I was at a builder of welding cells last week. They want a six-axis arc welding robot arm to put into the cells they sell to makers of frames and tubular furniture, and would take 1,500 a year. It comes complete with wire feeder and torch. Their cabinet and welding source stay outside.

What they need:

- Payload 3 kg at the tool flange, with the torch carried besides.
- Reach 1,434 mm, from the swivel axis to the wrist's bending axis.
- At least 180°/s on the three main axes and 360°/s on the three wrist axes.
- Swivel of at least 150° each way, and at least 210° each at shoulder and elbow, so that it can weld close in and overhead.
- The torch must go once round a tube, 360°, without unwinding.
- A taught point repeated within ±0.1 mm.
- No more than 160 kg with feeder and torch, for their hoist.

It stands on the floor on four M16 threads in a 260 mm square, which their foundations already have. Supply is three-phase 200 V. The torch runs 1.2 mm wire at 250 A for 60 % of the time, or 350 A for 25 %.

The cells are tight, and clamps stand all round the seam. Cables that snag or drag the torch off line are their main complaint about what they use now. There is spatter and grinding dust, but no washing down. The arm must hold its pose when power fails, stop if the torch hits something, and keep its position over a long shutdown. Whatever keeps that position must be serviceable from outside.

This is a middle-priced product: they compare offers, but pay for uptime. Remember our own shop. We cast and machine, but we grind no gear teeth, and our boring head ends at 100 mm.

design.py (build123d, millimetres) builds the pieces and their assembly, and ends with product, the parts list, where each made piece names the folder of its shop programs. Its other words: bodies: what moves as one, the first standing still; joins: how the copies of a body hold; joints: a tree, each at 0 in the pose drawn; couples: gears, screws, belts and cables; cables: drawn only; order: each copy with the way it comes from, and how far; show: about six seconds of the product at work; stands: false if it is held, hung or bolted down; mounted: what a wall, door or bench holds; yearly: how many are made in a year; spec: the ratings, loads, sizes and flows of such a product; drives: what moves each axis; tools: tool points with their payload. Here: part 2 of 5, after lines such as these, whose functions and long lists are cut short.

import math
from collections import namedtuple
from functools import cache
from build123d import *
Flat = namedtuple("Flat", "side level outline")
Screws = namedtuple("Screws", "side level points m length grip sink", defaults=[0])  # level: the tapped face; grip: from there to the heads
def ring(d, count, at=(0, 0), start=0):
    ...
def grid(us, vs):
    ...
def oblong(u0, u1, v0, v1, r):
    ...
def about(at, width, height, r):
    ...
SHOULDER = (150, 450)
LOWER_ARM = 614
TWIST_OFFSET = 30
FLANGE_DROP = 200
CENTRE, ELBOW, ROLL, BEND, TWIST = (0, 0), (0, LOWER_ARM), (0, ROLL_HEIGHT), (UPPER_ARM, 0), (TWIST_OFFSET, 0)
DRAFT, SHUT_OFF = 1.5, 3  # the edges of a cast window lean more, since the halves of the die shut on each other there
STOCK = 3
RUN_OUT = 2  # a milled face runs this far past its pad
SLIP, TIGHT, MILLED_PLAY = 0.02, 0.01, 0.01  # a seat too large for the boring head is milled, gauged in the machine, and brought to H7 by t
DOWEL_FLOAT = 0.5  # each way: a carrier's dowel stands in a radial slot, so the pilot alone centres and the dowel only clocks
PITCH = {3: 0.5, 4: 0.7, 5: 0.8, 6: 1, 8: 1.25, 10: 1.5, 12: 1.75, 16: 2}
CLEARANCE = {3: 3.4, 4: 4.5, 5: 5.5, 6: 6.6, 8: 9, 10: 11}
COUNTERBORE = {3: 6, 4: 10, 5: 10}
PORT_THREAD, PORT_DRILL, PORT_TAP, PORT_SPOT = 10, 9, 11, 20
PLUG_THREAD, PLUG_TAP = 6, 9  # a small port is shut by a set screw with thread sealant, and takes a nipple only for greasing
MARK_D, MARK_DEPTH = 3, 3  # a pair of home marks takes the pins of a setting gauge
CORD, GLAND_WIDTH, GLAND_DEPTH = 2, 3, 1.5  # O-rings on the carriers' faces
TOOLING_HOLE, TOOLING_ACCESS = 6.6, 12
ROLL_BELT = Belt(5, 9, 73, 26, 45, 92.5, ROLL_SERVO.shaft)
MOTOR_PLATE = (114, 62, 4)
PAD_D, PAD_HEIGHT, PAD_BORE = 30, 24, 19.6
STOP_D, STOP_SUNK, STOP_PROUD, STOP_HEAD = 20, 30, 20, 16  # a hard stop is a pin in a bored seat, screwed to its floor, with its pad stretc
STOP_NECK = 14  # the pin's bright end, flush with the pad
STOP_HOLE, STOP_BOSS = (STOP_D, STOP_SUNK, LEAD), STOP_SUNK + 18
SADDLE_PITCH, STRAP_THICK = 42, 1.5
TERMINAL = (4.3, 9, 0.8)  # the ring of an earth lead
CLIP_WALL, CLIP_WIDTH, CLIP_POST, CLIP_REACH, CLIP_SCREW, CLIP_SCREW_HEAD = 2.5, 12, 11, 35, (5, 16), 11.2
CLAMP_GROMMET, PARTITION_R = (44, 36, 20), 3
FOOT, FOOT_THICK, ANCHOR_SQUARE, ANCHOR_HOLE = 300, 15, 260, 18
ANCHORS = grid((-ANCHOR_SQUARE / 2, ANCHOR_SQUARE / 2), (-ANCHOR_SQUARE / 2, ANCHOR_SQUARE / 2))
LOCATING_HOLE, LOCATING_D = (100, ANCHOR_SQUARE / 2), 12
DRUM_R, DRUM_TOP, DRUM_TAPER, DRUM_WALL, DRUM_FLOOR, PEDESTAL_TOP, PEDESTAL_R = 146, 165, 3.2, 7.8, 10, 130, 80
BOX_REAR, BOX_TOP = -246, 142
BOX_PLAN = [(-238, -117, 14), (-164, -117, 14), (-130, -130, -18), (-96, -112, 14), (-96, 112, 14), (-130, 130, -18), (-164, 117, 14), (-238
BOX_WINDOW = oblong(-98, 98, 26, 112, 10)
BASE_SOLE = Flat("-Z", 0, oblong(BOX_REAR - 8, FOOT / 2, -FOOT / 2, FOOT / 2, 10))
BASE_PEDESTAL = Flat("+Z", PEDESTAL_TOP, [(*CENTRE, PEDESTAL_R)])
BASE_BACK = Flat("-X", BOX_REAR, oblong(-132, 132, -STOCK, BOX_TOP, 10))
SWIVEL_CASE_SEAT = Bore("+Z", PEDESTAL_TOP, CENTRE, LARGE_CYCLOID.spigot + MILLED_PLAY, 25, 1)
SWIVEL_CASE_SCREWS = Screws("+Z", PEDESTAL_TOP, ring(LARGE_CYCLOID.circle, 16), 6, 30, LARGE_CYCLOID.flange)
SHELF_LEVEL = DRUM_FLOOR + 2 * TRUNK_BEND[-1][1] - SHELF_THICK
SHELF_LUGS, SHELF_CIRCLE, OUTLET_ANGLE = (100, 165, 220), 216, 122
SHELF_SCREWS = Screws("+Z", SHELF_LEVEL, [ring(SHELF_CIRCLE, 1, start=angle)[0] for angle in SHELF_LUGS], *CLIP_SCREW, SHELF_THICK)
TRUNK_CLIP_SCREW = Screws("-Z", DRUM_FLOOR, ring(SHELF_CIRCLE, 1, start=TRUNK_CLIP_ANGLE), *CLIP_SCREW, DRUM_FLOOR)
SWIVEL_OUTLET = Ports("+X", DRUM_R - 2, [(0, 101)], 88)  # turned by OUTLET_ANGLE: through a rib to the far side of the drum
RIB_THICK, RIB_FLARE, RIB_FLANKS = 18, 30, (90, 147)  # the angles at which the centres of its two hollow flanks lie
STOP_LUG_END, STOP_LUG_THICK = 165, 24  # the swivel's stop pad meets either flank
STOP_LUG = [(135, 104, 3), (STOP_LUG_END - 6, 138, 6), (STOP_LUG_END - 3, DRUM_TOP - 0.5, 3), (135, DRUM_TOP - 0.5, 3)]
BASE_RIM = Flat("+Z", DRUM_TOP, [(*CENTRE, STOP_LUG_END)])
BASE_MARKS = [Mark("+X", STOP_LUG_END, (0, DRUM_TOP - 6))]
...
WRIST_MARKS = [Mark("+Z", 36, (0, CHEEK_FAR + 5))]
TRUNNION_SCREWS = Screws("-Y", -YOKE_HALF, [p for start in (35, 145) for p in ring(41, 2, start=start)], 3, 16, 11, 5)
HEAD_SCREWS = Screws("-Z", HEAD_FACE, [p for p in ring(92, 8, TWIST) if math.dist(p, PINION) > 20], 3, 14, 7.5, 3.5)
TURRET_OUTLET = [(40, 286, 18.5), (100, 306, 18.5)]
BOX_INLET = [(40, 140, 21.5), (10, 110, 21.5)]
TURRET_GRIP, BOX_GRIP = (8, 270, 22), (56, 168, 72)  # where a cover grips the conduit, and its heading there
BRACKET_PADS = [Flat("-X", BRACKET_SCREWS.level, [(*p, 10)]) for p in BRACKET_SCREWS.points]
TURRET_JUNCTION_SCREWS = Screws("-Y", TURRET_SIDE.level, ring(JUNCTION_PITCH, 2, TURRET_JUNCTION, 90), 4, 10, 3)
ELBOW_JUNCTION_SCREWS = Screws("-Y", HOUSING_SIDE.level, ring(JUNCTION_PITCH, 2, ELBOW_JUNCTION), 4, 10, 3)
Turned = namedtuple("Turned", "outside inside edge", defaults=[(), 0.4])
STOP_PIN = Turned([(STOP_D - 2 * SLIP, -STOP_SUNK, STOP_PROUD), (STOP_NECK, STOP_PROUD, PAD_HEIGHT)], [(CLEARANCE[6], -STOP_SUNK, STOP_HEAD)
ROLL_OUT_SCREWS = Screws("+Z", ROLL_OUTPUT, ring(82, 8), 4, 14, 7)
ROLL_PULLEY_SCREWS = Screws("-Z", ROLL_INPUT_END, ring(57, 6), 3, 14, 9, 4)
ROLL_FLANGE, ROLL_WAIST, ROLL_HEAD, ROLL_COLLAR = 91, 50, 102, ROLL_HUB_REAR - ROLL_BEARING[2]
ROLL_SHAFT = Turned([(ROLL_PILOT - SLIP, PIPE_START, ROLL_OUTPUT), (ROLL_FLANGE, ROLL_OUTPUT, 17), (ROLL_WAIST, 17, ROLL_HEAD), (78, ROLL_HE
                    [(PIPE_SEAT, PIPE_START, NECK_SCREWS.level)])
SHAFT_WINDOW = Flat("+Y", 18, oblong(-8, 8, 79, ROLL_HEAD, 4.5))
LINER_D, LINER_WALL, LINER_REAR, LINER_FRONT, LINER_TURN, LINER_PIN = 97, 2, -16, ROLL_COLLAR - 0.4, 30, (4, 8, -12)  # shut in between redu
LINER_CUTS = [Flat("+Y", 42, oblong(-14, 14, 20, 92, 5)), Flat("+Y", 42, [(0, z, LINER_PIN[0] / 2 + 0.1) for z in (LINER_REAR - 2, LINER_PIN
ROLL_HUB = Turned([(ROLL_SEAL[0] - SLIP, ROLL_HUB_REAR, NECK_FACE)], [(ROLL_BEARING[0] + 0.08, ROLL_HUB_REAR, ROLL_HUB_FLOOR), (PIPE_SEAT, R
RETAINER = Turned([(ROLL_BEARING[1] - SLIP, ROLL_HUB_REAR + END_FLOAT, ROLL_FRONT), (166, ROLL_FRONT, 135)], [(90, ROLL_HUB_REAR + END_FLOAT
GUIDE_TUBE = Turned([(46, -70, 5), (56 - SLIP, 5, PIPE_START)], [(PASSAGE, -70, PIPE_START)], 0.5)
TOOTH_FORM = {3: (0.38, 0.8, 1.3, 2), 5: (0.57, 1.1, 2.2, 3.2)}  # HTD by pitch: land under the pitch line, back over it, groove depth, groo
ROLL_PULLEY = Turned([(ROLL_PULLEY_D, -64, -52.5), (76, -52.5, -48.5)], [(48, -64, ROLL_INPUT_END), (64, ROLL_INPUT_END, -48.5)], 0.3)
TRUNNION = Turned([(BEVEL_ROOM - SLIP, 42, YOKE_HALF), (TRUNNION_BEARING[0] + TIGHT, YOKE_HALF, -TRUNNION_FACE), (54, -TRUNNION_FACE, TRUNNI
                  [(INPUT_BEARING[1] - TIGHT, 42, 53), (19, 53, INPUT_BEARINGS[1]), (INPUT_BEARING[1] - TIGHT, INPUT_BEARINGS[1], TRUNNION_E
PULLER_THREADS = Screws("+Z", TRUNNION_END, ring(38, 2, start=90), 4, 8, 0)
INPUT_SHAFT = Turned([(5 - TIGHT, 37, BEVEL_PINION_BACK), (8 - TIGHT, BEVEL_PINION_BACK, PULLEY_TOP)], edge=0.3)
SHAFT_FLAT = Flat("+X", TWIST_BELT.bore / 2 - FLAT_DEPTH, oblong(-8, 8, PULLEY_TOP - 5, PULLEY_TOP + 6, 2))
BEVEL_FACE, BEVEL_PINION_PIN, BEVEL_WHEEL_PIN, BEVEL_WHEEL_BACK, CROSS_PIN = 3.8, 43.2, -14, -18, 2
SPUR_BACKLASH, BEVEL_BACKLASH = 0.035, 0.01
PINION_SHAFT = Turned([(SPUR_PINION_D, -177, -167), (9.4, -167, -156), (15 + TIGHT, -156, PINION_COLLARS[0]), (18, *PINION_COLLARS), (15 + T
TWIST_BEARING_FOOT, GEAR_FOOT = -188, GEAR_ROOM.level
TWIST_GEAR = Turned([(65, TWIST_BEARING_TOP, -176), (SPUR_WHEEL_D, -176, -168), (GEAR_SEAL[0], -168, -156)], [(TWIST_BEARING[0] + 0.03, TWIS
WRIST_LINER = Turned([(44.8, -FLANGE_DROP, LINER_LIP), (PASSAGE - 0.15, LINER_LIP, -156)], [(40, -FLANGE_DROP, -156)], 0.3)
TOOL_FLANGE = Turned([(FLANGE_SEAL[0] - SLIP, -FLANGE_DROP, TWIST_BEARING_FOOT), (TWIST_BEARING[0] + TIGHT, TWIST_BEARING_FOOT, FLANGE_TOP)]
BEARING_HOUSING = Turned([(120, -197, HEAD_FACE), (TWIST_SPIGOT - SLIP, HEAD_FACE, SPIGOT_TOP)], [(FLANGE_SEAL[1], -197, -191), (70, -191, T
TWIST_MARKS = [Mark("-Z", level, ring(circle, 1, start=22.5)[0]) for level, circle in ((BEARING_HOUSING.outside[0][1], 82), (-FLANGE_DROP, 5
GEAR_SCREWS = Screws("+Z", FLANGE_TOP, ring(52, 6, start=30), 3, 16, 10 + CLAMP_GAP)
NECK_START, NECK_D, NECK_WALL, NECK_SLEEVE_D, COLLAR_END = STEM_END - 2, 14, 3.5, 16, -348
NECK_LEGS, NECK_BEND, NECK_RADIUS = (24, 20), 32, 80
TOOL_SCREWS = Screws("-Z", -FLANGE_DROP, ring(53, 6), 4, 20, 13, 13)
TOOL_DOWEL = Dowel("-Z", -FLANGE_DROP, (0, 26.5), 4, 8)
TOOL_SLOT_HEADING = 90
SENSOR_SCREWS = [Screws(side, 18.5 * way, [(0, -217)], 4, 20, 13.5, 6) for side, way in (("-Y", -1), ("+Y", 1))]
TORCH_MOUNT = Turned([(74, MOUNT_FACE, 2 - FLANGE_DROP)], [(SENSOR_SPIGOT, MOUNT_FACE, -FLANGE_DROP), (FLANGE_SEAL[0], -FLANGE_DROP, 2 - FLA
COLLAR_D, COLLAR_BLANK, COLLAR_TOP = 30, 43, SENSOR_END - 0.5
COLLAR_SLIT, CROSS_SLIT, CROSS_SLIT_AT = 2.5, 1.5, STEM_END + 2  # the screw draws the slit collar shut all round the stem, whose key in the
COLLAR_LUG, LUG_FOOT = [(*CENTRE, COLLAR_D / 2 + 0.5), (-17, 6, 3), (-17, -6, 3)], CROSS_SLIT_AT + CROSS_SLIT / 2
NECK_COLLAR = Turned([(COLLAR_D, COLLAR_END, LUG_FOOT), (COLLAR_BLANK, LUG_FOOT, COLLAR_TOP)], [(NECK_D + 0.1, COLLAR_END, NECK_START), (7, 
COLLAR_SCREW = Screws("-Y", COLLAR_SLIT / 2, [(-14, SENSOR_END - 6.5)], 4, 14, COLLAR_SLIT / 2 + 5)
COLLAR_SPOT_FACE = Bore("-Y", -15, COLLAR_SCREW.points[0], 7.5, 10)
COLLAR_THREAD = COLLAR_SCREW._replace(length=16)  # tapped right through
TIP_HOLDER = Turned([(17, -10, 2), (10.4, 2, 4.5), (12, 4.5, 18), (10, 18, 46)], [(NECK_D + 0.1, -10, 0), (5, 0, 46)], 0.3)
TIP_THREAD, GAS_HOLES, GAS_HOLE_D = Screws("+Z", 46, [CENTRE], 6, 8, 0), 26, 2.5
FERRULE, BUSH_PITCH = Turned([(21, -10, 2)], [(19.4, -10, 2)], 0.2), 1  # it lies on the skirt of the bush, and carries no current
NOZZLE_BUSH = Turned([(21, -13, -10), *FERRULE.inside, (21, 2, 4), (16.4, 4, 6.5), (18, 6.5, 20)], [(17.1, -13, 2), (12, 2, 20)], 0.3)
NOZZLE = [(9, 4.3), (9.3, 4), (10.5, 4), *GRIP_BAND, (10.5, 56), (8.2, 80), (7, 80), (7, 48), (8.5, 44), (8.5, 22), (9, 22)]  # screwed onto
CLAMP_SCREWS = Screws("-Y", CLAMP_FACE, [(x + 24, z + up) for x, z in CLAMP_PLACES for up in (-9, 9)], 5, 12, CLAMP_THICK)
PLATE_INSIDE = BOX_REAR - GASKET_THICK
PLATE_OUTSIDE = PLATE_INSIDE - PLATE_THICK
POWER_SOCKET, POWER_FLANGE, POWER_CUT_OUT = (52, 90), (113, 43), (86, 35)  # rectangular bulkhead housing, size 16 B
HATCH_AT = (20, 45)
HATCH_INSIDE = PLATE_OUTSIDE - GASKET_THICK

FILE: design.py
HATCH_SCREWS = Screws("-X", PLATE_OUTSIDE, [(HATCH_AT[0] + u, HATCH_AT[1] + v) for u, v in grid((-82, 82), (-12, 12))], 4, 10, PLATE_THICK + GASKET_THICK)
BOARD_AT, BOARD_SIZE, BOARD_HOLES, SPACER = (-22, HATCH_AT[1]), (64, 34, 1.6), grid((-27.5, 27.5), (-12.5, 12.5)), 5
BOARD_SCREWS = Screws("+X", HATCH_INSIDE, [(BOARD_AT[0] + u, BOARD_AT[1] + v) for u, v in BOARD_HOLES], 3, 10, SPACER + BOARD_SIZE[2])
BOARD_SOCKETS = {"J1": (16, 7), "J2": (16, -7), "J3": (-18, 0)}
BATTERY_AT, BATTERY_SIZE, HOLDER_PITCH, HOLDER_SIZE, HOLDER_TAB = (53, HATCH_AT[1]), (26, 32, 15), 72, (84, 24), (30, 8)
BATTERY_PLAY = 0.5  # between the holder's legs, and between its tabs
HOLDER_SPAN, HOLDER_ROOM = 2 * BATTERY_SIZE[0] + BATTERY_PLAY, BATTERY_SIZE[1] + BATTERY_PLAY
HOLDER_SCREWS = Screws("+X", HATCH_INSIDE, ring(HOLDER_PITCH, 2, BATTERY_AT), 4, 6, STRAP_THICK)
EARTH_SCREW = Screws("+X", PLATE_INSIDE, [(-2, POWER_SOCKET[1])], 4, 5, TERMINAL[2])


# Outlines and bodies

PLANES = {"X": Plane.YZ, "Y": Plane.XZ, "Z": Plane.XY}
WAYS = {"+X": (1, 0, 0), "-X": (-1, 0, 0), "+Y": (0, 1, 0), "-Y": (0, -1, 0), "+Z": (0, 0, 1), "-Z": (0, 0, -1)}
SLOPE, SHUT_SLOPE = (math.tan(math.radians(angle)) for angle in (DRAFT, SHUT_OFF))
UP, DOWN = (Align.CENTER, Align.CENTER, Align.MIN), (Align.CENTER, Align.CENTER, Align.MAX)


def level_plane(axis, level):
    return PLANES[axis].offset(-level if axis == "Y" else level)


def seat(side, level, at=CENTRE):
    """A place on a face, with z pointing out of it."""
    plane = level_plane(side[1], level)
    return Location(Plane(plane.from_local_coords(tuple(at)), x_dir=plane.x_dir, z_dir=WAYS[side]))


def tangents(circles):
    """The straight run from each circle to the next: its start, its end and its heading."""
    runs = []
    for (u0, v0, r0), (u1, v1, r1) in zip(circles, circles[1:] + circles[:1]):
        heading = math.atan2(v1 - v0, u1 - u0) - math.asin((r1 - r0) / math.hypot(u1 - u0, v1 - v0))
        out = Vector(math.sin(heading), -math.cos(heading))
        runs.append((Vector(u0, v0) + out * r0, Vector(u1, v1) + out * r1, heading))
    return runs


def outline(circles, inset=0):
    circles = [(u, v, r - inset) for u, v, r in circles]
    if len(circles) == 1:
        return Face(Wire.make_circle(circles[0][2], Plane((*circles[0][:2], 0))))
    runs, edges = tangents(circles), []
    for (u, v, r), before, after in zip(circles, runs[-1:] + runs[:-1], runs):
        if r:
            way = math.copysign(1, r)
            middle = before[2] + way * (way * (after[2] - before[2]) % math.tau) / 2
            edges.append(Edge.make_three_point_arc(before[1], (u + r * math.sin(middle), v - r * math.cos(middle)), after[0]))
        edges.append(Edge.make_line(after[0], after[1]))
    return Face(Wire(edges))


def prism(axis, circles, start, end, inset=0):
    return Solid.extrude(level_plane(axis, start) * outline(circles, inset), Vector(WAYS["+" + axis]) * (end - start))


def slab(axis, circles, start, end, edge=0, inset=0, slope=SLOPE):
    """An outline drawn out with draft; edge rounds its far end."""
    top = level_plane(axis, end)
    solid = Solid.make_loft([(level_plane(axis, start) * outline(circles, inset)).wire(), (top * outline(circles, inset + slope * abs(end - start))).wire()], ruled=True)
    return solid.fillet(edge, [e for e in solid.edges() if top.contains(e @ 0.5, 1e-3)]) if edge else solid


def cushion(circles, near, far, edges, inset=0, axis="Y"):
    """Two slabs back to back on the parting."""
    return slab(axis, circles, 0, near, edges[0], inset).fuse(slab(axis, circles, 0, far, edges[1], inset))


def ridged(body, x=(-900, 900), z=(-900, 900)):
    """Faces square to the parting become shallow roofs, for draft."""
    return (body & cushion(oblong(*x, *z, 10), -170, 170, (0, 0))).solid()


def barrel(axis, at, profile):
    """A body of revolution through (radius, level) or (radius, level, fillet)."""
    with BuildPart() as body:
        with BuildSketch(Plane.XZ.rotated((0, 0, 41))) as half:
            Polygon(*[p[:2] for p in profile], align=None)
            for r, level, radius in (p for p in profile if len(p) == 3):
                fillet(half.vertices().sort_by_distance((r, level))[0], radius)
        revolve(axis=Axis.Z)
    return body.solid().transform_shape(Matrix(seat("+" + axis, 0, at).wrapped.Transformation()))


def lofted(plane, rows, wall=0, sections=16):
    """A smooth body through rows of rounded oblongs, drafted to both sides of the plane's x axis."""
    rates = [[(q - p) / (b[0] - a[0]) for p, q in zip(a, b)] for a, b in zip(rows, rows[1:])]
    slopes = [rates[0], *([2 * p * q / (p + q) if p * q > 0 else 0 for p, q in zip(a, b)] for a, b in zip(rates, rates[1:])), rates[-1]]
    rows = [(r[0], *(r[i] + wall * math.hypot(1, s[i]) * (1 if i % 2 else -1) for i in range(1, 5)), max(r[5] - wall, 6)) for r, s in zip(rows, slopes)]
    wires = []
    for i in range(sections):
        level = rows[0][0] + (rows[-1][0] - rows[0][0]) * i / (sections - 1)
        k = max(j for j in range(len(rows) - 1) if rows[j][0] <= level)
        h = rows[k + 1][0] - rows[k][0]
        t = (level - rows[k][0]) / h
        _, u0, u1, v0, v1, r = ((1 + 2 * t) * (1 - t) ** 2 * a + t * (1 - t) ** 2 * h * p + t * t * (3 - 2 * t) * b + t * t * (t - 1) * h * q for a, b, p, q in zip(rows[k], rows[k + 1], slopes[k], slopes[k + 1]))
        above, below = r + SLOPE * (v1 - r), r - SLOPE * (v0 + r)
        corners = [(u1, 0, 0), (u1 - above, v1 - r, r), (u0 + above, v1 - r, r), (u0, 0, 0), (u0 + below, v0 + r, r), (u1 - below, v0 + r, r)]
        runs, edges = tangents(corners), []
        for (a, b, _), (c, e, _) in zip(runs, runs[1:] + runs[:1]):
            edges.append(Edge.make_line(a, b))
            if (c - b).length > 1:
                edges.append(Edge.make_bezier(b, b + (b - a).normalized() * 0.54 * r, c - (e - c).normalized() * 0.54 * r, c))
        wires.append(Pos(*(level * abs(c) for c in plane.z_dir)) * (plane * Wire(edges)))
    return Solid.make_loft(wires)


def blended(body, other, radius):
    """Two bodies as one, with a fillet where they meet."""
    both = body.fuse(other).solid()
    seam = [e for e in both.edges() if all(s.shell().distance_to(e @ 0.5) < 1e-3 for s in (other, body))]
    return both.fillet(radius, seam)


# Machined features: each gives the metal that its tools take, and cut() removes it from the part being built

def cut(*features):
    add([solid for feature in features for solid in feature], mode=Mode.SUBTRACT)


def faced(*flats, height=STOCK + 4):
    return [prism(side[1], circles, level, level + height * sum(WAYS[side]), -RUN_OUT) for side, level, circles in flats]


def bores(*seats):
    mouths = [[(b.d / 2, -b.lead), (b.d / 2 + b.lead, 0)] if b.lead else [(b.d / 2, 0)] for b in seats]
    return [seat(*b[:3]) * barrel("Z", CENTRE, [(0, -b.depth), (b.d / 2, -b.depth), *mouth, (0, 0)]) for b, mouth in zip(seats, mouths)]


def glands(*seats):
    return [seat(*b[:3]) * barrel("Z", CENTRE, [((b.d + way * GLAND_WIDTH) / 2, z) for way, z in ((-1, -b.depth), (1, -b.depth), (1, 0), (-1, 0))]) for b in seats]


def drill_point(d, angle=140):
    return d / 2 / math.tan(math.radians(angle / 2))


def thread_depths(screws):
    """How deep the tap and the tap drill go."""
    tap = math.ceil(screws.length - screws.grip + 2 * PITCH[screws.m])
    return tap, tap + math.ceil(2 * PITCH[screws.m])


def tap_drill(m):
    return round(m - PITCH[m] + 0.01, 1)


def places(*sets):
    return [seat(s.side, s.level, p) for s in sets for p in s.points]


def heads(*sets):
    return [place * Pos(0, 0, s.grip) for s in sets for place in places(s)]


def tapped(*sets):
    holes = []
    for s in sets:
        (tap, drill), core = thread_depths(s), tap_drill(s.m)
        hole = barrel("Z", CENTRE, [(0, -drill - drill_point(core)), (core / 2, -drill), (core / 2, -tap), (s.m / 2, -tap), (s.m / 2, 0), (0, 0)])
        holes += [place * hole for place in places(s)]
    return holes


def cleared(*sets):
    holes = []
    for s in sets:
        r = CLEARANCE[s.m] / 2
        top = [(COUNTERBORE[s.m] / 2, 0), (COUNTERBORE[s.m] / 2, s.sink)] if s.sink else []
        hole = barrel("Z", CENTRE, [(0, -s.grip), (r, -s.grip), (r, 0), *top, (0, s.sink)])
        holes += [place * hole for place in heads(s)]
    return holes


def reamed(*dowels):
    halves = [[(d / 2, length / 2 + 1), (d / 2 - 0.1, length / 2 + 1), (d / 2 - 0.1, length / 2 + 2), (0, length / 2 + 2 + drill_point(d - 0.2))] for *_, d, length in dowels]
    return [seat(*dowel[:3]) * barrel("Z", CENTRE, half + [(r, -z) for r, z in half[::-1]]) for dowel, half in zip(dowels, halves)]


def dowel_slots(*dowels, heading=0):
    return [prism(side[1], [(*p, (d + SLIP) / 2) for p in ring(2 * DOWEL_FLOAT, 2, at, heading)], level, level + (length / 2 + 1) * sum(WAYS[side])) for side, level, at, d, length in dowels]


def countersunk(*sets):
    head, shank = CLIP_SCREW_HEAD / 2, CLEARANCE[CLIP_SCREW[0]] / 2
    return [place * barrel("Z", CENTRE, [(0, -s.grip), (shank, -s.grip), (shank, shank - head), (head, 0), (0, 0)]) for s in sets for place in heads(s)]


def marked(*marks, point=118):
    r = MARK_D / 2
    return [seat(*mark) * barrel("Z", CENTRE, [(0, -MARK_DEPTH - drill_point(MARK_D, point)), (r, -MARK_DEPTH), (r, 2), (0, 2)]) for mark in marks]


def small_ports(*sets):
    core, r = tap_drill(PLUG_THREAD), PLUG_THREAD / 2
    return [place * barrel("Z", CENTRE, [(0, -s.depth - drill_point(core, 118)), (core / 2, -s.depth), (core / 2, -PLUG_TAP), (r, -PLUG_TAP), (r, 2), (0, 2)]) for s in sets for place in places(s)]


def ports(*sets, point=140, spot=PORT_SPOT):
    mouth = [(PORT_DRILL / 2, -PORT_TAP), (PORT_THREAD / 2, -PORT_TAP), (PORT_THREAD / 2, 0), *[(spot / 2, 0)] * (spot > PORT_THREAD), (spot / 2, 8), (0, 8)]
    return [place * barrel("Z", CENTRE, [(0, -s.depth - drill_point(PORT_DRILL, point)), (PORT_DRILL / 2, -s.depth), *mouth]) for s in sets for place in places(s)]


# Castings: each is its outside less its cores, then machined

@cache
def base_outside():
    with BuildPart() as base:
        foot = slab("Z", about(CENTRE, FOOT, FOOT, 20), -STOCK, FOOT_THICK, 1.5)
        drum = barrel("Z", CENTRE, [(0, -STOCK), (DRUM_R, -STOCK), (DRUM_R - DRUM_TAPER, DRUM_TOP + STOCK), (0, DRUM_TOP + STOCK)])
        add(blended(foot, drum, 2))
        add(slab("Z", BOX_PLAN, -STOCK, BOX_TOP, 9))
        add(cushion(STOP_LUG, -STOP_LUG_THICK / 2, STOP_LUG_THICK / 2, (2, 2)))
    return base.solid()


@cache
def outlet_rib():
    """It carries the grease outlet and ties the pedestal to the drum, so its flanks flare into both walls"""
    with BuildPart() as rib:
        with BuildSketch(Plane.XY.offset(SWIVEL_OUTLET.points[0][1])):
            Polygon(CENTRE, *(ring(3 * DRUM_R, 1, start=angle)[0] for angle in RIB_FLANKS), align=None)
            Circle(PEDESTAL_R - 6, mode=Mode.SUBTRACT)
            with Locations(*(ring(SHELF_CIRCLE, 1, start=angle)[0] for angle in RIB_FLANKS)):
                Circle(RIB_FLARE, mode=Mode.SUBTRACT)
        extrude(amount=RIB_THICK / 2, both=True)
    return rib.part


def base_cores():
    """The cable chamber with the connector box, the hollow under the pedestal, and a block round the stop lug"""
    top, bore, wall = PEDESTAL_TOP + STOCK, SWIVEL_CASE_SEAT.d / 2 - STOCK, DRUM_R - DRUM_WALL
    with BuildPart() as chamber:
        add(barrel("Z", CENTRE, [(0, 100), (bore - 1, 100, 3), (bore, top), (PEDESTAL_R, top), (PEDESTAL_R - 2, DRUM_FLOOR, 5), (wall, DRUM_FLOOR, 5), (wall - DRUM_TAPER - 0.4, DRUM_TOP + 30), (0, DRUM_TOP + 30)]))
        add(outlet_rib(), mode=Mode.SUBTRACT)
        add(slab("Z", oblong(BOX_REAR + 16, -84, -102, 102, 12), DRUM_FLOOR, BOX_TOP - 7, 5))
        add(prism("X", BOX_WINDOW, BOX_REAR - 10, BOX_REAR + 24))
        add(slab("Z", oblong(BOX_REAR - 40, BOX_REAR - 2, -108, 108, 8), -STOCK, 122))
        lug = prism("Z", [(PEDESTAL_R - 4, 0, 7), (SHELF_CIRCLE / 2 + 4, 0, 7)], PEDESTAL_TOP - 10, SHELF_LEVEL)
        (y, z), x = BASE_EARTH.points[0], BASE_EARTH.level - STOCK
        earth_boss = slab("Z", oblong(x, x + 20, y - 11, y + 28, 4), 0, z + 12, 3)
        add([*(Rot(0, 0, angle) * lug for angle in SHELF_LUGS), earth_boss], mode=Mode.SUBTRACT)
    hollow = barrel("Z", CENTRE, [(0, -30), (PEDESTAL_R - 12, -30), (PEDESTAL_R - 10, -STOCK), (PEDESTAL_R - 11, 92, 8), (0, 92)])
    block = slab("Z", oblong(DRUM_R - 18, STOP_LUG_END + 16, -28, 28, 4), -STOCK, DRUM_TOP + 1)
    return [chamber.solid(), hollow, (block - base_outside()).solid()]


def make_base():
    with BuildPart() as base:
        add(base_outside())
        add(base_cores()[:2], mode=Mode.SUBTRACT)
        cut(faced(BASE_SOLE, BASE_RIM, BASE_PEDESTAL))
        cut(faced(BASE_BACK), bores(SWIVEL_CASE_SEAT, EARTH_SPOT_FACE))
        cut(tapped(SWIVEL_CASE_SCREWS, PLATE_SCREWS, SHELF_SCREWS, BASE_EARTH), countersunk(TRUNK_CLIP_SCREW), marked(*BASE_MARKS),
            [Rot(0, 0, OUTLET_ANGLE) * port for port in ports(SWIVEL_OUTLET, point=118, spot=PORT_THREAD)])
        with Locations(LOCATING_HOLE):
            Cylinder(LOCATING_D / 2, FOOT_THICK, align=UP, mode=Mode.SUBTRACT)
        with Locations(*ANCHORS):
            Cylinder(ANCHOR_HOLE / 2, FOOT_THICK, align=UP, mode=Mode.SUBTRACT)
    return base.part


def neck_rib():
    foot, head = (Vector(x, y, z) for (x, z, _), y in zip(NECK_RIB, NECK_RIB_CREST))
    crest = Plane(foot, z_dir=(head - foot).cross((head - foot).cross(Vector(WAYS["+Y"]))))
    with BuildPart() as rib:
        add(slab("Y", NECK_RIB, 0, NECK_RIB_CREST[0] - 12))
        split(bisect_by=crest, keep=Keep.BOTTOM)
        fillet([e for e in rib.edges() if crest.contains(e @ 0.5, 1e-3)], 4)
    return rib.solid()


@cache
def turret_outside():
    sole = DISC_SOLE - STOCK
    with BuildPart() as turret:
        disc = barrel("Z", CENTRE, [(0, sole - 9), (DISC_R, sole - 9), (DISC_R, DISC_TOP - 2, 6), (0, DISC_TOP + 4)])
        add(ridged(blended(disc, lofted(Plane.XY, NECK), 12) + cushion(DOME, DOME_NEAR, DOME_FAR, (44, 58)), z=(sole - 2.8, 900)))
        add(cushion([(*SHOULDER, BARREL_R)], BARREL_NEAR - STOCK, BARREL_FAR, (0, 7)))
        add(neck_rib())
        add(slab("Y", TURRET_COVER, 0, TURRET_SIDE.level - STOCK, inset=-3))
        x, y = REAR_STOP.at
        add(slab("Y", oblong(x - 21, x + 21, 270, REAR_STOP.level + 5, 8), 0, y - 19, 4))
        add(slab("Y", oblong(-115, -53, 250, TURRET_CLAMP_SCREWS.level + 6, 8), 0, -105, 3))
        add(slab("Y", [(*FRONT_STOP.at, STOP_D)], 0, BARREL_NEAR - STOCK))
        add(cushion(oblong(180, 212, 300, 336, 8), -10, 56, (5, 5)))  # pad on the front of the neck
        add(cushion(oblong(SHOULDER[0] - 20, SHOULDER[0] + 20, 525, EYEBOLTS[0].level + STOCK, 5), -8, 30, (3, 3)))  # the bosses of the eyebolts
        add(cushion(about((EYEBOLTS[1].points[0][0], EYEBOLTS[1].level - 12), 32, 30, 5), -16, 16, (3, 3)))
    return turret.solid()


@cache
def turret_cores():
    """The dome with the neck, and the bore of the barrel"""
    floor, top = DISC_SOLE + IRON_FLOOR, SWIVEL_MOTOR_FACE + STOCK
    with BuildPart() as room:
        add(cushion(DOME, DOME_NEAR + IRON_WALL, DOME_FAR - IRON_WALL, (44 - IRON_WALL, 58 - IRON_WALL), IRON_WALL))
        add(lofted(Plane.XY, NECK, LOADED_WALL) - prism("Y", BULKHEAD, -120, 120))
        add(prism("X", BULKHEAD_WINDOW, 40, 92))
        split(bisect_by=Plane.XY.offset(floor))
        add(prism("Y", [(*SHOULDER, BARREL_R - 4)], -60, 90), mode=Mode.SUBTRACT)
        add(prism("Y", TURRET_COVER, -120, -92), mode=Mode.SUBTRACT)
        add(slab("Y", [(*FRONT_STOP.at, STOP_D), (*SHOULDER, 8)], -30, FRONT_STOP.level + STOP_BOSS, 4), mode=Mode.SUBTRACT)
        add(slab("Z", oblong(-112, -56, -108, -83, 8), 340, 292, 3), mode=Mode.SUBTRACT)
        add(slab("Z", [(*SWIVEL_STOP.at, STOP_D + 1)], floor - 1, DISC_SOLE + STOP_BOSS, 3), mode=Mode.SUBTRACT)
        add(slab("Z", [(*REAR_STOP.at, STOP_NECK)], REAR_STOP.level, REAR_STOP.level - STOP_BOSS, 3), mode=Mode.SUBTRACT)
        webs = [slab("Z", [(*HARNESS_WAY.at, 14), (*end, 14)], floor - 1, HARNESS_COLLAR - 8) for end in (SWIVEL_STOP.at, ring(HARNESS_REACH + 20, 1, start=HARNESS_ANGLE)[0])]
        collar = [slab("Z", [(*hole.at, hole.d / 2 + IRON_WALL)], floor - 1, end) for hole, end in ((HARNESS_WAY, HARNESS_COLLAR), (HARNESS_MOUTH, floor + HARNESS_MOUTH.depth))]
        add([*collar, *webs], mode=Mode.SUBTRACT)
        add(prism("Z", [(*HARNESS_WAY.at, HARNESS_WAY.d / 2 - STOCK)], floor, HARNESS_COLLAR + 1))
        add(slab("Z", [(*EYEBOLTS[1].points[0], 14)], EYEBOLTS[1].level, EYEBOLTS[1].level - EYEBOLT_BOSS, 3), mode=Mode.SUBTRACT)
        add([slab("Y", TURRET_RECESS, -80, TURRET_SIDE.level + IRON_WALL), slab("Y", TURRET_WINDOW, -80, -140)])
        add([prism("Z", well, top - 10, 372) for well in (MOTOR_WELL, HOSE_NOTCH)])
        add(barrel("Z", CENTRE, [(0, floor - 1), (68, floor - 1), (66, top), (46, top), (45.5, 190), (0, 190)]), mode=Mode.SUBTRACT)
        add(prism("Z", oblong(48, 76, -58, 46, 6), floor - 1, top - 4), mode=Mode.SUBTRACT)
        add(prism("Y", oblong(-12, 12, floor - 10, 211, 6), 52, DOME_FAR), mode=Mode.SUBTRACT)
    mouth, case, motor, pocket = (b.d / 2 - STOCK for b in (SHOULDER_MOUTH, SHOULDER_CASE_SEAT, SHOULDER_MOTOR_SEAT, SHOULDER_MOTOR_POCKET))
    step, back = SHOULDER_CASE_FACE + SHOULDER_CASE_SEAT.depth - STOCK, SHOULDER_MOTOR_FACE + STOCK
    bore = barrel("Y", SHOULDER, [(0, -55), (mouth - 2, -55), (mouth, SHOULDER_CASE_FACE - STOCK), (case, SHOULDER_CASE_FACE - STOCK), (case, step), (motor, step), (motor, back), (pocket, back), (pocket - 2, 100), (0, 100)])
    return [room.solid(), bore]

def make_turret():
    with BuildPart() as turret:
        add(turret_outside())
        add(turret_cores(), mode=Mode.SUBTRACT)
        cut(faced(TURRET_SOLE, TURRET_SIDE, TURRET_BARREL, *TURRET_PADS, height=12),
            bores(SWIVEL_PILOT, SWIVEL_PINION_WAY, SWIVEL_SPOT_FACE, HARNESS_WAY, HARNESS_MOUTH, SWIVEL_MOTOR_PAD, SWIVEL_MOTOR_SEAT),
            bores(SHOULDER_MOUTH, SHOULDER_CASE_SEAT, SHOULDER_MOTOR_POCKET, SHOULDER_MOTOR_SEAT, SHOULDER_LEAD_WAY))
        cut(bores(SWIVEL_STOP, REAR_STOP, FRONT_STOP), tapped(*STOP_SCREWS[:2], STOP_SCREWS[3]), marked(*TURRET_MARKS))
        cut(tapped(SWIVEL_MOTOR_SCREWS, SHOULDER_CASE_SCREWS, SHOULDER_MOTOR_SCREWS),
            tapped(*EYEBOLTS, TURRET_CLAMP_SCREWS, TURRET_COVER_SCREWS, TURRET_JUNCTION_SCREWS),
            cleared(SWIVEL_OUT_SCREWS),
            dowel_slots(SWIVEL_DOWEL), glands(SWIVEL_GLAND),
            ports(SWIVEL_INLET, SHOULDER_INLET))
    return turret.part


ARM_PLANE = Plane((0, 0, 0), x_dir=(0, 1, 0), z_dir=(0, 0, -1))


@cache
def lower_arm_outside():
    with BuildPart() as arm:
        add(lofted(ARM_PLANE, ARM))
        add(barrel("Y", CENTRE, [(0, SHOULDER_HUB + 5), (95, SHOULDER_HUB + 2), (95, -48, 8), (86, -56, 10), (82, SHOULDER_CAP - 2, 16), (0, SHOULDER_CAP - 5)]))
        add(barrel("Y", ELBOW, [(0, ELBOW_HUB + 5), (76, ELBOW_HUB + 2), (76, -76, 40), (71, ELBOW_CAP - 2, 9), (0, ELBOW_CAP - 5)]))
        shoulder_stop = cushion([(-70, 106, 6), (-32, 106, 6), (-32, 134, 6), (-90, 156, 6)], -20, 20, (4, 4), axis="X")
        pads = [cushion(oblong(CLAMP_FACE - STOCK, -146, z - 18, z + 18, 4), x - 34, x + 34, (2, 2), axis="X") for x, z in CLAMP_PLACES]
        lug = slab("X", oblong(-82, -56, 545, 568, 6), 0, 56, 4)
        add([shoulder_stop, *pads, lug])
    return arm.solid()


@cache
def lower_arm_cores():
    """One core through the arm and the shoulder hub, and one on each side of the elbow hub"""
    with BuildPart() as room:
        add(lofted(ARM_PLANE, ARM, ARM_WALL))
        hubs = [prism("Y", [(*CENTRE, CAP_D / 2 + 6)], SHOULDER_CAP + 15, -140), prism("Y", [(*ELBOW, 75)], -40, -150)]
        bosses = [slab("Y", about((x + 30, z), 28, 34, 8), CLAMP_FACE, CLAMP_FACE + 19, 3) for x, z in CLAMP_PLACES]
        add([*hubs, *bosses], mode=Mode.SUBTRACT)
        floor, opening = SHOULDER_FLOOR - STOCK, HUB_OPENING / 2 - STOCK
        hub = barrel("Y", CENTRE, [(0, floor), (72, floor, 6), (72, SHOULDER_CAP + 16, 6), (opening, SHOULDER_CAP + 16), (opening - 2, -136), (0, -138)])
        add([hub, *(prism("Y", way, CONDUIT_WAY_INSIDE, -200) for way in CONDUIT_WAYS)])
        add(slab("Y", LUG_POCKET, -80, LUG_POCKET_FLOOR, 3, inset=-0.5))
        add(slab("Y", [(*ELBOW_STOP.at, STOP_D + 1), (0, LOWER_ARM - 70, 16)], -70, ELBOW_STOP.level - STOP_BOSS, 4), mode=Mode.SUBTRACT)
    floor, skirt = ELBOW_FLOOR - STOCK, ELBOW_SKIRT.d / 2 - STOCK
    outer = barrel("Y", ELBOW, [(0, floor), (opening - 1, floor, 3), (opening, -150), (0, -152)])
    inner = barrel("Y", ELBOW, [(0, ELBOW_FACE + 7), (skirt - 1, ELBOW_FACE + 7, 3), (skirt, -10), (0, -8)])
    return [room.solid(), outer, inner]


def make_lower_arm():
    with BuildPart() as arm:
        add(lower_arm_outside())
        add(lower_arm_cores(), mode=Mode.SUBTRACT)
        cut(faced(*ARM_FLATS), bores(*ARM_BORES, ELBOW_STOP_FACE))
        cut(cleared(SHOULDER_OUT_SCREWS, ELBOW_OUT_SCREWS),
            dowel_slots(SHOULDER_DOWEL, ELBOW_DOWEL), glands(*HUB_GLANDS), ports(*HUB_OUTLETS),
            tapped(*CAP_SCREWS, CLAMP_SCREWS, STOP_SCREWS[2], ARM_EARTH), bores(ELBOW_STOP), marked(*ARM_MARKS))
        with Locations(*[seat("-Y", CLAMP_FACE, at) for at in ARM_TOOLING]):
            CounterBoreHole(TOOLING_HOLE / 2, TOOLING_ACCESS / 2, 30, 110)
        with Locations(*[seat("+Y", level, at) for level, points in TOOLING_MOUTHS for at in points]):
            CounterSinkHole(TOOLING_HOLE / 2, TOOLING_SINK / 2, ARM_WALL, 90)
    return arm.part


@cache
def elbow_housing_outside():
    with BuildPart() as housing:
        add(cushion(BELLY, BELLY_NEAR, ELBOW_MOTOR_FACE + STOCK, (12, 0)))
        add(slab("Y", BELLY_BLOCK, 0, BELLY_FAR, 14))
        add(slab("Y", [(*CENTRE, ELBOW_PAD_REACH + 17)], BELLY_NEAR - 2, ELBOW_NEAR, 8, slope=0.15), mode=Mode.SUBTRACT)  # room for the lower arm
        add(barrel("X", ROLL, [(0, ROLL_REAR - 1), (ROLL_BARREL_R, ROLL_REAR - 1), (ROLL_BARREL_R - 3, 96, 10), (ROLL_BARREL_R + 1, 104, 10), (ROLL_BARREL_R + 1, ROLL_FRONT + 2), (0, ROLL_FRONT + 5)]))
        add(ridged(slab("X", ROLL_COVER, ROLL_REAR - 6, 30, 6, inset=-1), x=(ROLL_REAR - 4.5, 29)))
        add(cushion([(ROLL_REAR - 0.5, 67, 6)], -34, 34, (2, 2)))  # bead under the cover seat
        add(slab("Y", HARNESS_BOX, 0, HOUSING_SIDE.level - STOCK, inset=-3))
        add([slab("Y", lug, -20, ELBOW_LUG_TOP, 4) for lug in ELBOW_LUGS])
        add(cushion(oblong(84, 122, 270, 298, 6), -12, 22, (4, 4)))  # lug on the barrel
    return housing.solid()


@cache
def elbow_housing_cores():
    """The roll chamber with the motor's room below it, and the elbow bore"""
    rear, front = ROLL_REAR + 18, ROLL_COLLAR - 8
    with BuildPart() as room:
        add(cushion([(76, -2, 10), (104, 6, 16), (148, 88, 16), (130, 119, -14), (84, 134, 16), (rear + 17, 150, 16), (rear + 17, 40, 16)], ELBOW_NEAR + HOUSING_WALL, BELLY_FAR - HOUSING_WALL - 2, (6, 6)))
        add(barrel("Y", CENTRE, [(0, -60), (74, -60), (74, 0), (84, 10), (84, 90), (0, 90)]), mode=Mode.SUBTRACT)
        add(barrel("X", ROLL, [(0, -68), (45, -66), (46, rear), (74, rear, 6), (74, front, 6), (43, front), (42, 156), (0, 158)]))
        add([prism("X", window, ROLL_REAR - 30, 62) for window in (about(ROLL_MOTOR, 64, 63, 8), oblong(0, 41, ROLL_MOTOR[1] - 8, ROLL_MOTOR[1] + 8, 4))])
        add(slab("Y", [(128, 32, 7), (146, 88, 14), (98, 95, 9), (80, 42, -36)], -20, BELLY_NEAR + HOUSING_WALL + 1, 5))
        add(slab("Y", HARNESS_BOX, -20, -74, inset=4))
        add(slab("Y", HARNESS_BOX, -90, -70, 3), mode=Mode.SUBTRACT)
        add([slab("Y", HARNESS_RECESS, -20, HOUSING_SIDE.level + 6), slab("Y", HARNESS_WINDOW, -20, -116)])
    mouth, case, motor = (b.d / 2 - STOCK for b in (ELBOW_MOUTH, ELBOW_CASE_SEAT, ELBOW_MOTOR_SEAT))
    step = ELBOW_CASE_FACE + ELBOW_CASE_SEAT.depth - STOCK
    bore = barrel("Y", CENTRE, [(0, -70), (mouth - 2, -70), (mouth, ELBOW_CASE_FACE - STOCK), (case, ELBOW_CASE_FACE - STOCK), (case, step), (motor, step), (motor - 2, 45), (0, 45)])
    return [room.solid(), bore]


def make_elbow_housing():
    with BuildPart() as housing:
        add(elbow_housing_outside())
        add(elbow_housing_cores(), mode=Mode.SUBTRACT)
        cut(faced(HOUSING_REAR, HOUSING_FRONT, HOUSING_SIDE, ELBOW_MOTOR_PAD, height=12), faced(HOUSING_LUG, height=41),
            bores(ELBOW_MOUTH, ELBOW_CASE_SEAT, ELBOW_MOTOR_SEAT, *ELBOW_LEAD_WAYS),
            bores(ROLL_REDUCER_SEAT, ROLL_BEARING_SEAT, ROLL_SHOULDER))
        cut(tapped(ELBOW_CASE_SCREWS, ELBOW_MOTOR_SCREWS, ROLL_CASE_SCREWS, ROLL_PLATE_SCREWS, ROLL_COVER_SCREWS, RETAINER_SCREWS, HARNESS_BOX_SCREWS, ELBOW_JUNCTION_SCREWS),
            ports(ELBOW_INLET), small_ports(ROLL_PORT), marked(*HOUSING_MARKS))
    return housing.part


SPINE_PLANE = Plane((0, 0, 0), x_dir=(0, 0, 1), z_dir=(-1, 0, 0))


@cache
def upper_arm_outside():
    with BuildPart() as arm:
        add(cushion(PRONG, -ARM_SIDE - 2, ARM_SIDE + 2, (0, 0), -2))
        add(lofted(SPINE_PLANE, SPINE, sections=12))
        add(ridged(barrel("X", CENTRE, [(0, NECK_REAR - 6), (NECK_R, NECK_REAR - 6), (NECK_R, 152, 6), (62, 176, 30), (52, 214), (0, 214)]), x=(NECK_REAR - 4.5, 900)))
        for side, way, motor in WRIST_MOTORS:
            add(belt_pocket(way, motor), mode=Mode.SUBTRACT)
        add(tooling_posts())
    return arm.solid()


def tooling_posts():
    return [slab("Y", [post], way * (POCKET_FLOOR - 1), way * (NECK_R + 0.2)) for way, post in TOOLING_POSTS]


def belt_pocket(way, motor):
    """The room under a side cover, round its screw bosses, motor pad and bearing pad"""
    with BuildPart() as pocket:
        add(slab("Y", PRONG, way * (ARM_SIDE + 4), way * POCKET_FLOOR, 3, RIM))
        add([slab("Y", [(x, z, 8)], way * 50, way * (ARM_SIDE + 6)) for x, z, _ in RIM_POINTS], mode=Mode.SUBTRACT)
        add(slab("Y", about(motor, MOTOR_PLATE[0] + 2, MOTOR_PLATE[1] - 3, 8), way * 50, way * (POCKET_SEAT + 2)), mode=Mode.SUBTRACT)
        add(slab("Y", [(*BEND, 42)], way * 50, way * (POCKET_SEAT + 2) if way > 0 else TRUNNION_FACE - 2), mode=Mode.SUBTRACT)
    return pocket.solid()


@cache
def upper_arm_cores():
    """The gap of the fork, the cable passage and the motors' room with its windows"""
    with BuildPart() as room:
        add(cushion([(FORK_ROOT - 20, -130, 20), (700, -90, 20), (700, 56, 20), (FORK_ROOT + 2, 66, 20), (FORK_ROOT - 22, 22, -22), (FORK_ROOT - 22, -78, -22)], -43, 43, (6, 6)))
        add(cushion([(476, -124, 22), (704, -92, 22), (704, 58, 22), (632, 58, 22)], -FORK_GAP, FORK_GAP, (8, 8)))
        add(cushion([(214, -68, 29), (376, -72, 21), (369, -8, 17), (202, -8, 17)], -46.5, 46.5, (6, 6)))
        add(barrel("X", CENTRE, [(0, 104), (19, 105), (19, NECK_INSIDE + 2), (51, NECK_INSIDE + 2, 6), (48, 198), (42, 290), (37, FORK_ROOT + 30), (0, FORK_ROOT + 30)]))
        for side, way, motor in WRIST_MOTORS:
            add(slab("Y", about(motor, 80, 64, 8), way * 30, way * 66))
    return [room.solid()]


def make_upper_arm():
    with BuildPart() as arm:
        add(upper_arm_outside())
        add(upper_arm_cores(), mode=Mode.SUBTRACT)
        cut(faced(*UPPER_FLATS, height=16), bores(*UPPER_BORES, NECK_SPOT_FACE))
        add(tooling_posts())
        cut(cleared(NECK_SCREWS), tapped(*SIDE_COVER_SCREWS, *MOTOR_PLATE_SCREWS, BEND_CASE_HOLES), [prism("X", LEAD_SLOT, NECK_FACE, NECK_INSIDE)], marked(*UPPER_MARKS))
        with Locations(*[seat("-Y", 0, at) for at in UPPER_TOOLING]):
            Cylinder(TOOLING_HOLE / 2, 3 * NECK_R, mode=Mode.SUBTRACT)
    return arm.part


@cache
def wrist_outside():
    with BuildPart() as wrist:
        add(cushion(YOKE, 0.5 - YOKE_HALF, YOKE_HALF - 0.5, (5, 5)))
        add(ridged(slab("Z", HEAD, HEAD_FACE - 4, HEAD_TOP + 1, 13, slope=0.045), z=(HEAD_FACE - 3.5, HEAD_TOP)))
        for way in (1, -1):
            add(slab("Y", [(*CENTRE, 29)], way * 40, way * (YOKE_HALF + 2)))
    return wrist.solid()


@cache
def wrist_cores():
    """The hollow of the head, the gap between the cheeks and the funnel to the flange"""
    with BuildPart() as room:
        add(barrel("Z", TWIST, [(0, -150), (40, -150, 5), (39, -120, 7), (0, -120)]))
        add(prism("Z", [(*PINION, 18)], HEAD_FACE, HEAD_TOP), mode=Mode.SUBTRACT)
        add(cushion([(-50, -96, 10), (70, -96, 10), (70, 50, 10), (-50, 50, 10)], CHEEK_NEAR, CHEEK_FAR, (4, 4)))
        add(barrel("Z", TWIST, [(0, -216), (35, -215), (36, -164), (22, -164), (22, -150, 30), (23, -70, 30), (8, -40), (0, -40)]))
    return [room.solid()]


def make_wrist_housing():
    with BuildPart() as wrist:
        add(wrist_outside())
        add(wrist_cores(), mode=Mode.SUBTRACT)
        cut(faced(*WRIST_FLATS), bores(*WRIST_BORES, WRIST_DATUM, PINION_SEAT, PINION_WAY, CIRCLIP_GROOVE, SEAT_RELIEF))
        cut(cleared(BEND_OUT_SCREWS), tapped(TRUNNION_SCREWS, HEAD_SCREWS), small_ports(*WRIST_PORTS), marked(*WRIST_MARKS))
    return wrist.part


def cover_casting(circles, screws, depth, edge, bosses=None, ribs=()):
    """A drafted cup with a boss at each screw and stock on its rim."""
    axis, way = screws.side[1], sum(WAYS[screws.side])
    rim, top = screws.level - STOCK * way, screws.level + depth * way
    room = slab(axis, circles, rim - way, top - COVER_WALL * way, edge - COVER_WALL, COVER_WALL)
    bosses = [[c] for c in bosses or [(*p, 9.5 + SLOPE * depth) for p in screws.points]]
    return (slab(axis, circles, rim, top, edge) - (room - [slab(axis, shape, top, rim - 2 * way) for shape in (*bosses, *ribs)])).solid()


def partition(grip, *ends):
    """Two ribs from the clamp grommet to the cover's walls: they close the connectors' room."""
    *at, heading = grip
    return [[(*p, PARTITION_R + 0.5) for p in rib] for rib in zip(ring(CLAMP_GROMMET[0], 2, at, heading + 90), ends)]


def cover_rim(circles, screws):
    return Flat(("-" if screws.side[0] == "+" else "+") + screws.side[1], screws.level, circles)


def side_cover_casting(screws):
    """The crown is scalloped at each screw."""
    way = sum(WAYS[screws.side])
    cup = cover_casting(PRONG, screws, SIDE_COVER_DEPTH, 11, [(*p, 15.5) for p in SCALLOPS])
    return (cup - [slab("Y", [(*p, 12.5)], screws.level + way * 22, screws.level + way * (screws.grip + 1), 1) for p in SCALLOPS]).solid()


def make_near_side_cover():
    with BuildPart() as cover:
        add(side_cover_casting(SIDE_COVER_SCREWS[0]))
        cut(faced(cover_rim(PRONG, SIDE_COVER_SCREWS[0])))
        cut(cleared(SIDE_COVER_SCREWS[0]))
    return cover.part


def make_far_side_cover():
    with BuildPart() as cover:
        mirror(make_near_side_cover(), Plane.XZ)
    return cover.part


def cover_outlet():
    return slab("Y", TURRET_OUTLET, TURRET_SIDE.level - TURRET_COVER_DEPTH - 4, TURRET_SIDE.level + 6, slope=SHUT_SLOPE)


def turret_cover_casting():
    return cover_casting(TURRET_COVER, TURRET_COVER_SCREWS, TURRET_COVER_DEPTH, 9, ribs=partition(TURRET_GRIP, TURRET_COVER[5][:2], TURRET_COVER[1][:2])) - cover_outlet()


def make_turret_cover():
    with BuildPart() as cover:
        add(turret_cover_casting())
        cut(faced(cover_rim(TURRET_COVER, TURRET_COVER_SCREWS)))
        cut(cleared(TURRET_COVER_SCREWS))
    return cover.part


def box_inlet():
    return slab("Y", BOX_INLET, HOUSING_SIDE.level + 6, HOUSING_SIDE.level - 46, 16, slope=SHUT_SLOPE)


def harness_box_casting():
    """A bridge between the ribs presses on the clamp grommet."""
    *at, heading = BOX_GRIP
    bridge = slab("Y", [(*p, 5) for p in ring(CLAMP_GROMMET[0], 2, at, heading + 90)], HOUSING_SIDE.level - HARNESS_BOX_DEPTH + 2, HOUSING_SIDE.level - CLAMP_GROMMET[1])
    return cover_casting(HARNESS_BOX, HARNESS_BOX_SCREWS, HARNESS_BOX_DEPTH, 9, ribs=partition(BOX_GRIP, (10, 170), (110, 156))) - box_inlet() + bridge


def make_harness_box():
    with BuildPart() as box:
        add(harness_box_casting())
        cut(faced(cover_rim(HARNESS_BOX, HARNESS_BOX_SCREWS)))
        cut(cleared(HARNESS_BOX_SCREWS))
    return box.part


def roll_cover_casting():
    back = BRACKET_SCREWS.level
    with BuildPart() as cover:
        add(cover_casting(ROLL_COVER, ROLL_COVER_SCREWS, ROLL_COVER_DEPTH - 1, 9))
        for p in BRACKET_SCREWS.points:
            add([slab("X", [(*p, 7.5)], back + 3, end, edge) for end, edge in ((back - 2, 0), (back + 17, 3))])
        add(slab("X", [(*ROLL, ROLL_REDUCER_BORE / 2)], back + 10, back - 2), mode=Mode.SUBTRACT)
    return cover.solid()


def make_roll_cover():
    with BuildPart() as cover:
        add(roll_cover_casting())
        cut(faced(cover_rim(ROLL_COVER, ROLL_COVER_SCREWS), *BRACKET_PADS))
        cut(cleared(ROLL_COVER_SCREWS), tapped(BRACKET_SCREWS))
    return cover.part


# Turned and hobbed pieces

def profile(piece):
    """The half section (radius, z) of a turned piece, with a chamfer on each outside corner."""
    inside = [(d / 2, z) for d, *ends in piece.inside for z in ends] or [(0, piece.outside[0][1]), (0, piece.outside[-1][2])]
    corners, points = [Vector(p) for p in [(d / 2, z) for d, *ends in piece.outside for z in ends] + inside[::-1]], []
    for a, b, c in zip(corners[-1:] + corners, corners, corners[1:] + corners[:1]):
        outer = b.X and (b - a).cross(c - b).Z > 0
        points += [b + (p - b).normalized() * piece.edge for p in (a, c)] if outer else [b]
    return [(p.X, p.Y) for p in points]


def revolved(points):
    with BuildSketch(Plane.XZ) as half:
        Polygon(*points, align=None)
    revolve(half.sketch, Axis.Z)


def stepped(outside, inside=(), edge=0.3):
    revolved(profile(Turned(outside, inside, edge)))


def on_axis(screws, centre=CENTRE):
    """A circle of screws as the round piece that it passes sees it."""
    return screws._replace(side="+Z", level=abs(screws.level), points=[(u - centre[0], v - centre[1]) for u, v in screws.points])


def cross_hole(d, level, length=30):
    with Locations((0, 0, level)):
        Cylinder(d / 2, length, rotation=(0, 90, 0), mode=Mode.SUBTRACT)

def flank(module, teeth, backlash, shift=0):
    """An involute of 20 degrees from root to tip, as (radius, angle from the tooth's middle)."""
    pitch, alpha = module * teeth / 2, math.radians(20)
    base, root, tip = pitch * math.cos(alpha), pitch + module * (shift - 1.25), pitch + module * (shift + 1)
    half = (math.pi / 2 + 2 * shift * math.tan(alpha) - backlash / module) / teeth + math.tan(alpha) - alpha
    rolls = [(r, math.acos(min(base / r, 1))) for r in (root + (tip - root) * k / 5 for k in range(6))]
    return [(r, half - math.tan(a) + a) for r, a in rolls]


def toothed(side, teeth, turn=0):
    """A wheel's outline from one flank."""
    flanks = [[Vector(r * math.cos(t), r * math.sin(t)) for r, a in side[::way] for t in [math.radians(turn) + math.tau * k / teeth - way * a]] for k in range(teeth) for way in (1, -1)]
    return Wire([e for a, b in zip(flanks, flanks[1:] + flanks[:1]) for e in (Edge.make_spline(a), Edge.make_line(a[-1], b[0]))])


def hobbed(teeth, shift, d, start, end):
    side = flank(SPUR_MODULE, teeth, SPUR_BACKLASH, shift)
    side.append(tuple(2 * b - a for a, b in zip(*side[-2:])) if shift < 0 else (side[-1][0] + 0.1, side[-1][1] - 0.012))
    extrude(Pos(0, 0, start) * Face(Wire.make_circle(d / 2 + 2), [toothed(side, teeth)]), end - start, dir=(0, 0, 1), mode=Mode.SUBTRACT)


def belt_grooves(pitch, teeth, start, end):
    land, _, depth, width = TOOTH_FORM[pitch]
    with BuildSketch(Plane.XY.offset(start)) as grooves:
        with PolarLocations(teeth * pitch / math.tau - land - depth + width, teeth):
            SlotOverall(2 * width, width)
    extrude(grooves.sketch, end - start, mode=Mode.SUBTRACT)


def make_roll_shaft():
    with BuildPart() as shaft:
        revolved(profile(ROLL_SHAFT))
        cut(cleared(ROLL_OUT_SCREWS), tapped(on_axis(NECK_SCREWS)), [prism("Z", LEAD_SLOT, ROLL_HEAD - 2, NECK_SCREWS.level), prism("Y", SHAFT_WINDOW.outline, SHAFT_WINDOW.level, ROLL_WAIST / 2 + 1)])
    return shaft.part


def make_roll_hub():
    with BuildPart() as hub:
        revolved(profile(ROLL_HUB))
        cut(cleared(on_axis(NECK_SCREWS)), [prism("Z", LEAD_SLOT, ROLL_HUB_FLOOR, NECK_FACE)])
    return hub.part


def make_roll_retainer():
    with BuildPart() as retainer:
        revolved(profile(RETAINER))
        cut(cleared(on_axis(RETAINER_SCREWS, ROLL)))
    return retainer.part


def make_guide_tube():
    with BuildPart() as guide:
        revolved(profile(GUIDE_TUBE))
    return guide.part


def sawn_tube(d, wall, start, end):
    with Locations((0, 0, start)):
        Cylinder(d / 2, end - start, align=UP)
        Cylinder(d / 2 - wall, end - start, align=UP, mode=Mode.SUBTRACT)


def make_cable_pipe():
    with BuildPart() as pipe:
        sawn_tube(PIPE_D, PIPE_WALL, PIPE_START, PIPE_END)
    return pipe.part


def make_coil_liner():
    """It keeps the moving coil from the casting and from the fixed leads."""
    with BuildPart() as liner:
        sawn_tube(LINER_D, LINER_WALL, LINER_REAR, LINER_FRONT)
        cut([prism("Y", window.outline, window.level, LINER_D) for window in LINER_CUTS])
    return liner.part


def make_fork_seal():
    """It shuts the motors' room round the cable pipe, and its lip lies over the pipe's end. The sensor's lead lies in a notch of its rim."""
    rear, front, r = FORK_SEAL_REAR, FORK_SEAL_FRONT, PIPE_D / 2
    with BuildPart() as seal:
        revolved([(r - 0.4, rear), (FORK_SEAL_D / 2, rear), (FORK_SEAL_D / 2 - 0.4, front), (r - PIPE_WALL, front), (r - PIPE_WALL, PIPE_END), (r - 0.6, PIPE_END)])
        cut([prism("Z", [(0, v, SENSOR_LEAD / 2) for v in (FORK_SEAL_LEAD, FORK_SEAL_D)], rear, front)])
    return seal.part


def make_roll_pulley():
    with BuildPart() as pulley:
        revolved(profile(ROLL_PULLEY))
        belt_grooves(ROLL_BELT.pitch, ROLL_BELT.large, *ROLL_PULLEY.outside[0][1:])
        cut(cleared(ROLL_PULLEY_SCREWS))
    return pulley.part


def make_trunnion():
    with BuildPart() as trunnion:
        revolved(profile(TRUNNION))
        cut(cleared(on_axis(TRUNNION_SCREWS)), tapped(PULLER_THREADS))
    return trunnion.part


def make_twist_input_shaft():
    with BuildPart() as shaft:
        revolved(profile(INPUT_SHAFT))
        cross_hole(CROSS_PIN, BEVEL_PINION_PIN)
        cut(faced(SHAFT_FLAT))
    return shaft.part


def make_pinion_shaft():
    with BuildPart() as shaft:
        revolved(profile(PINION_SHAFT))
        hobbed(SPUR_PINION, SPUR_SHIFT, *PINION_SHAFT.outside[0])
        cross_hole(CROSS_PIN, BEVEL_WHEEL_PIN)
    return shaft.part


def make_twist_gear():
    with BuildPart() as gear:
        revolved(profile(TWIST_GEAR))
        cut(cleared(GEAR_SCREWS))
        hobbed(SPUR_WHEEL, -SPUR_SHIFT, *TWIST_GEAR.outside[1])
    return gear.part


def make_tool_flange():
    with BuildPart() as flange:
        revolved(profile(TOOL_FLANGE))
        cut(tapped(GEAR_SCREWS, TOOL_SCREWS), reamed(TOOL_DOWEL), marked(TWIST_MARKS[1], point=140))
    return flange.part


def make_wrist_liner():
    with BuildPart() as liner:
        revolved(profile(WRIST_LINER))
    return liner.part


def make_twist_bearing_housing():
    with BuildPart() as housing:
        revolved(profile(BEARING_HOUSING))
        with Locations((-TWIST_OFFSET, 0)):
            add(prism("Z", HEAD, -FLANGE_DROP, GEAR_FOOT), mode=Mode.INTERSECT)
            cut(cleared(HEAD_SCREWS))
        cut(marked(TWIST_MARKS[0], point=140))
    return housing.part


def make_stop_pin():
    with BuildPart() as pin:
        revolved(profile(STOP_PIN))
    return pin.part


def make_stop_pad():
    with BuildPart() as pad:
        revolved([(PAD_BORE / 2, 0), (PAD_D / 2, 0), (PAD_D / 2 - SLOPE * PAD_HEIGHT, PAD_HEIGHT), (STOP_NECK / 2 - 0.3, PAD_HEIGHT), (STOP_NECK / 2 - 0.2, STOP_PROUD), (PAD_BORE / 2 - 0.2, STOP_PROUD)])
        fillet(pad.edges().filter_by(GeomType.CIRCLE).group_by(Axis.Z)[-1].sort_by(SortBy.RADIUS)[-1], 1.5)
    return pad.part


# Torch

def make_torch_mount():
    with BuildPart() as mount:
        revolved(profile(TORCH_MOUNT))
        cut(cleared(TOOL_SCREWS, *SENSOR_SCREWS), dowel_slots(TOOL_DOWEL, heading=TOOL_SLOT_HEADING))
    return mount.part


def make_neck_collar():
    with BuildPart() as collar:
        revolved(profile(NECK_COLLAR))
        add(prism("Z", COLLAR_LUG, COLLAR_END, COLLAR_TOP), mode=Mode.INTERSECT)
        with Locations((0, 0, CROSS_SLIT_AT)):
            for width, height in ((40, CROSS_SLIT), (COLLAR_SLIT, 20)):
                Box(COLLAR_BLANK / 2, width, height, align=(Align.MAX, Align.CENTER, Align.MIN), mode=Mode.SUBTRACT)
        cut(bores(COLLAR_SPOT_FACE), cleared(COLLAR_SCREW), tapped(COLLAR_THREAD))
    return collar.part


NECK_END = Pos(-NECK_RADIUS, 0, NECK_START - NECK_LEGS[0]) * Rot(0, NECK_BEND, 0) * Pos(NECK_RADIUS, 0, -NECK_LEGS[1]) * Rot(180, 0, 0)


def swan_neck(od, bore, start, short):
    """A tube along the neck, from a level to so far short of its end."""
    with BuildPart() as tube:
        with BuildLine() as path:
            first = Line((0, 0, start), (0, 0, NECK_START - NECK_LEGS[0]))
            bend = TangentArc(first @ 1, (NECK_END * Pos(0, 0, -NECK_LEGS[1])).position, tangent=first % 1)
            Line(bend @ 1, (NECK_END * Pos(0, 0, -short)).position)
        with BuildSketch(Plane.XY.offset(start)):
            Circle(od / 2)
            Circle(bore / 2, mode=Mode.SUBTRACT)
        sweep(path=path.wire())
    return tube.part


def make_torch_neck():
    return swan_neck(NECK_D, NECK_D - 2 * NECK_WALL, NECK_START, 0)


def make_neck_sleeve():
    return swan_neck(NECK_SLEEVE_D, NECK_D, COLLAR_END, -TIP_HOLDER.outside[0][1])


def make_tip_holder():
    with BuildPart() as holder:
        revolved(profile(TIP_HOLDER))
        cut(tapped(TIP_THREAD))
        cross_hole(GAS_HOLE_D, GAS_HOLES)
    return holder.part


def make_nozzle_bush():
    with BuildPart() as bush:
        revolved(profile(NOZZLE_BUSH))
    return bush.part


def make_bush_ferrule():
    with BuildPart() as ferrule:
        revolved(profile(FERRULE))
    return ferrule.part


def make_nozzle():
    with BuildPart() as nozzle:
        revolved(NOZZLE)
    return nozzle.part


# Sheet pieces

def holes(points, d, centre=CENTRE):
    with Locations(*[(u - centre[0], v - centre[1]) for u, v in points]):
        Hole(d / 2)
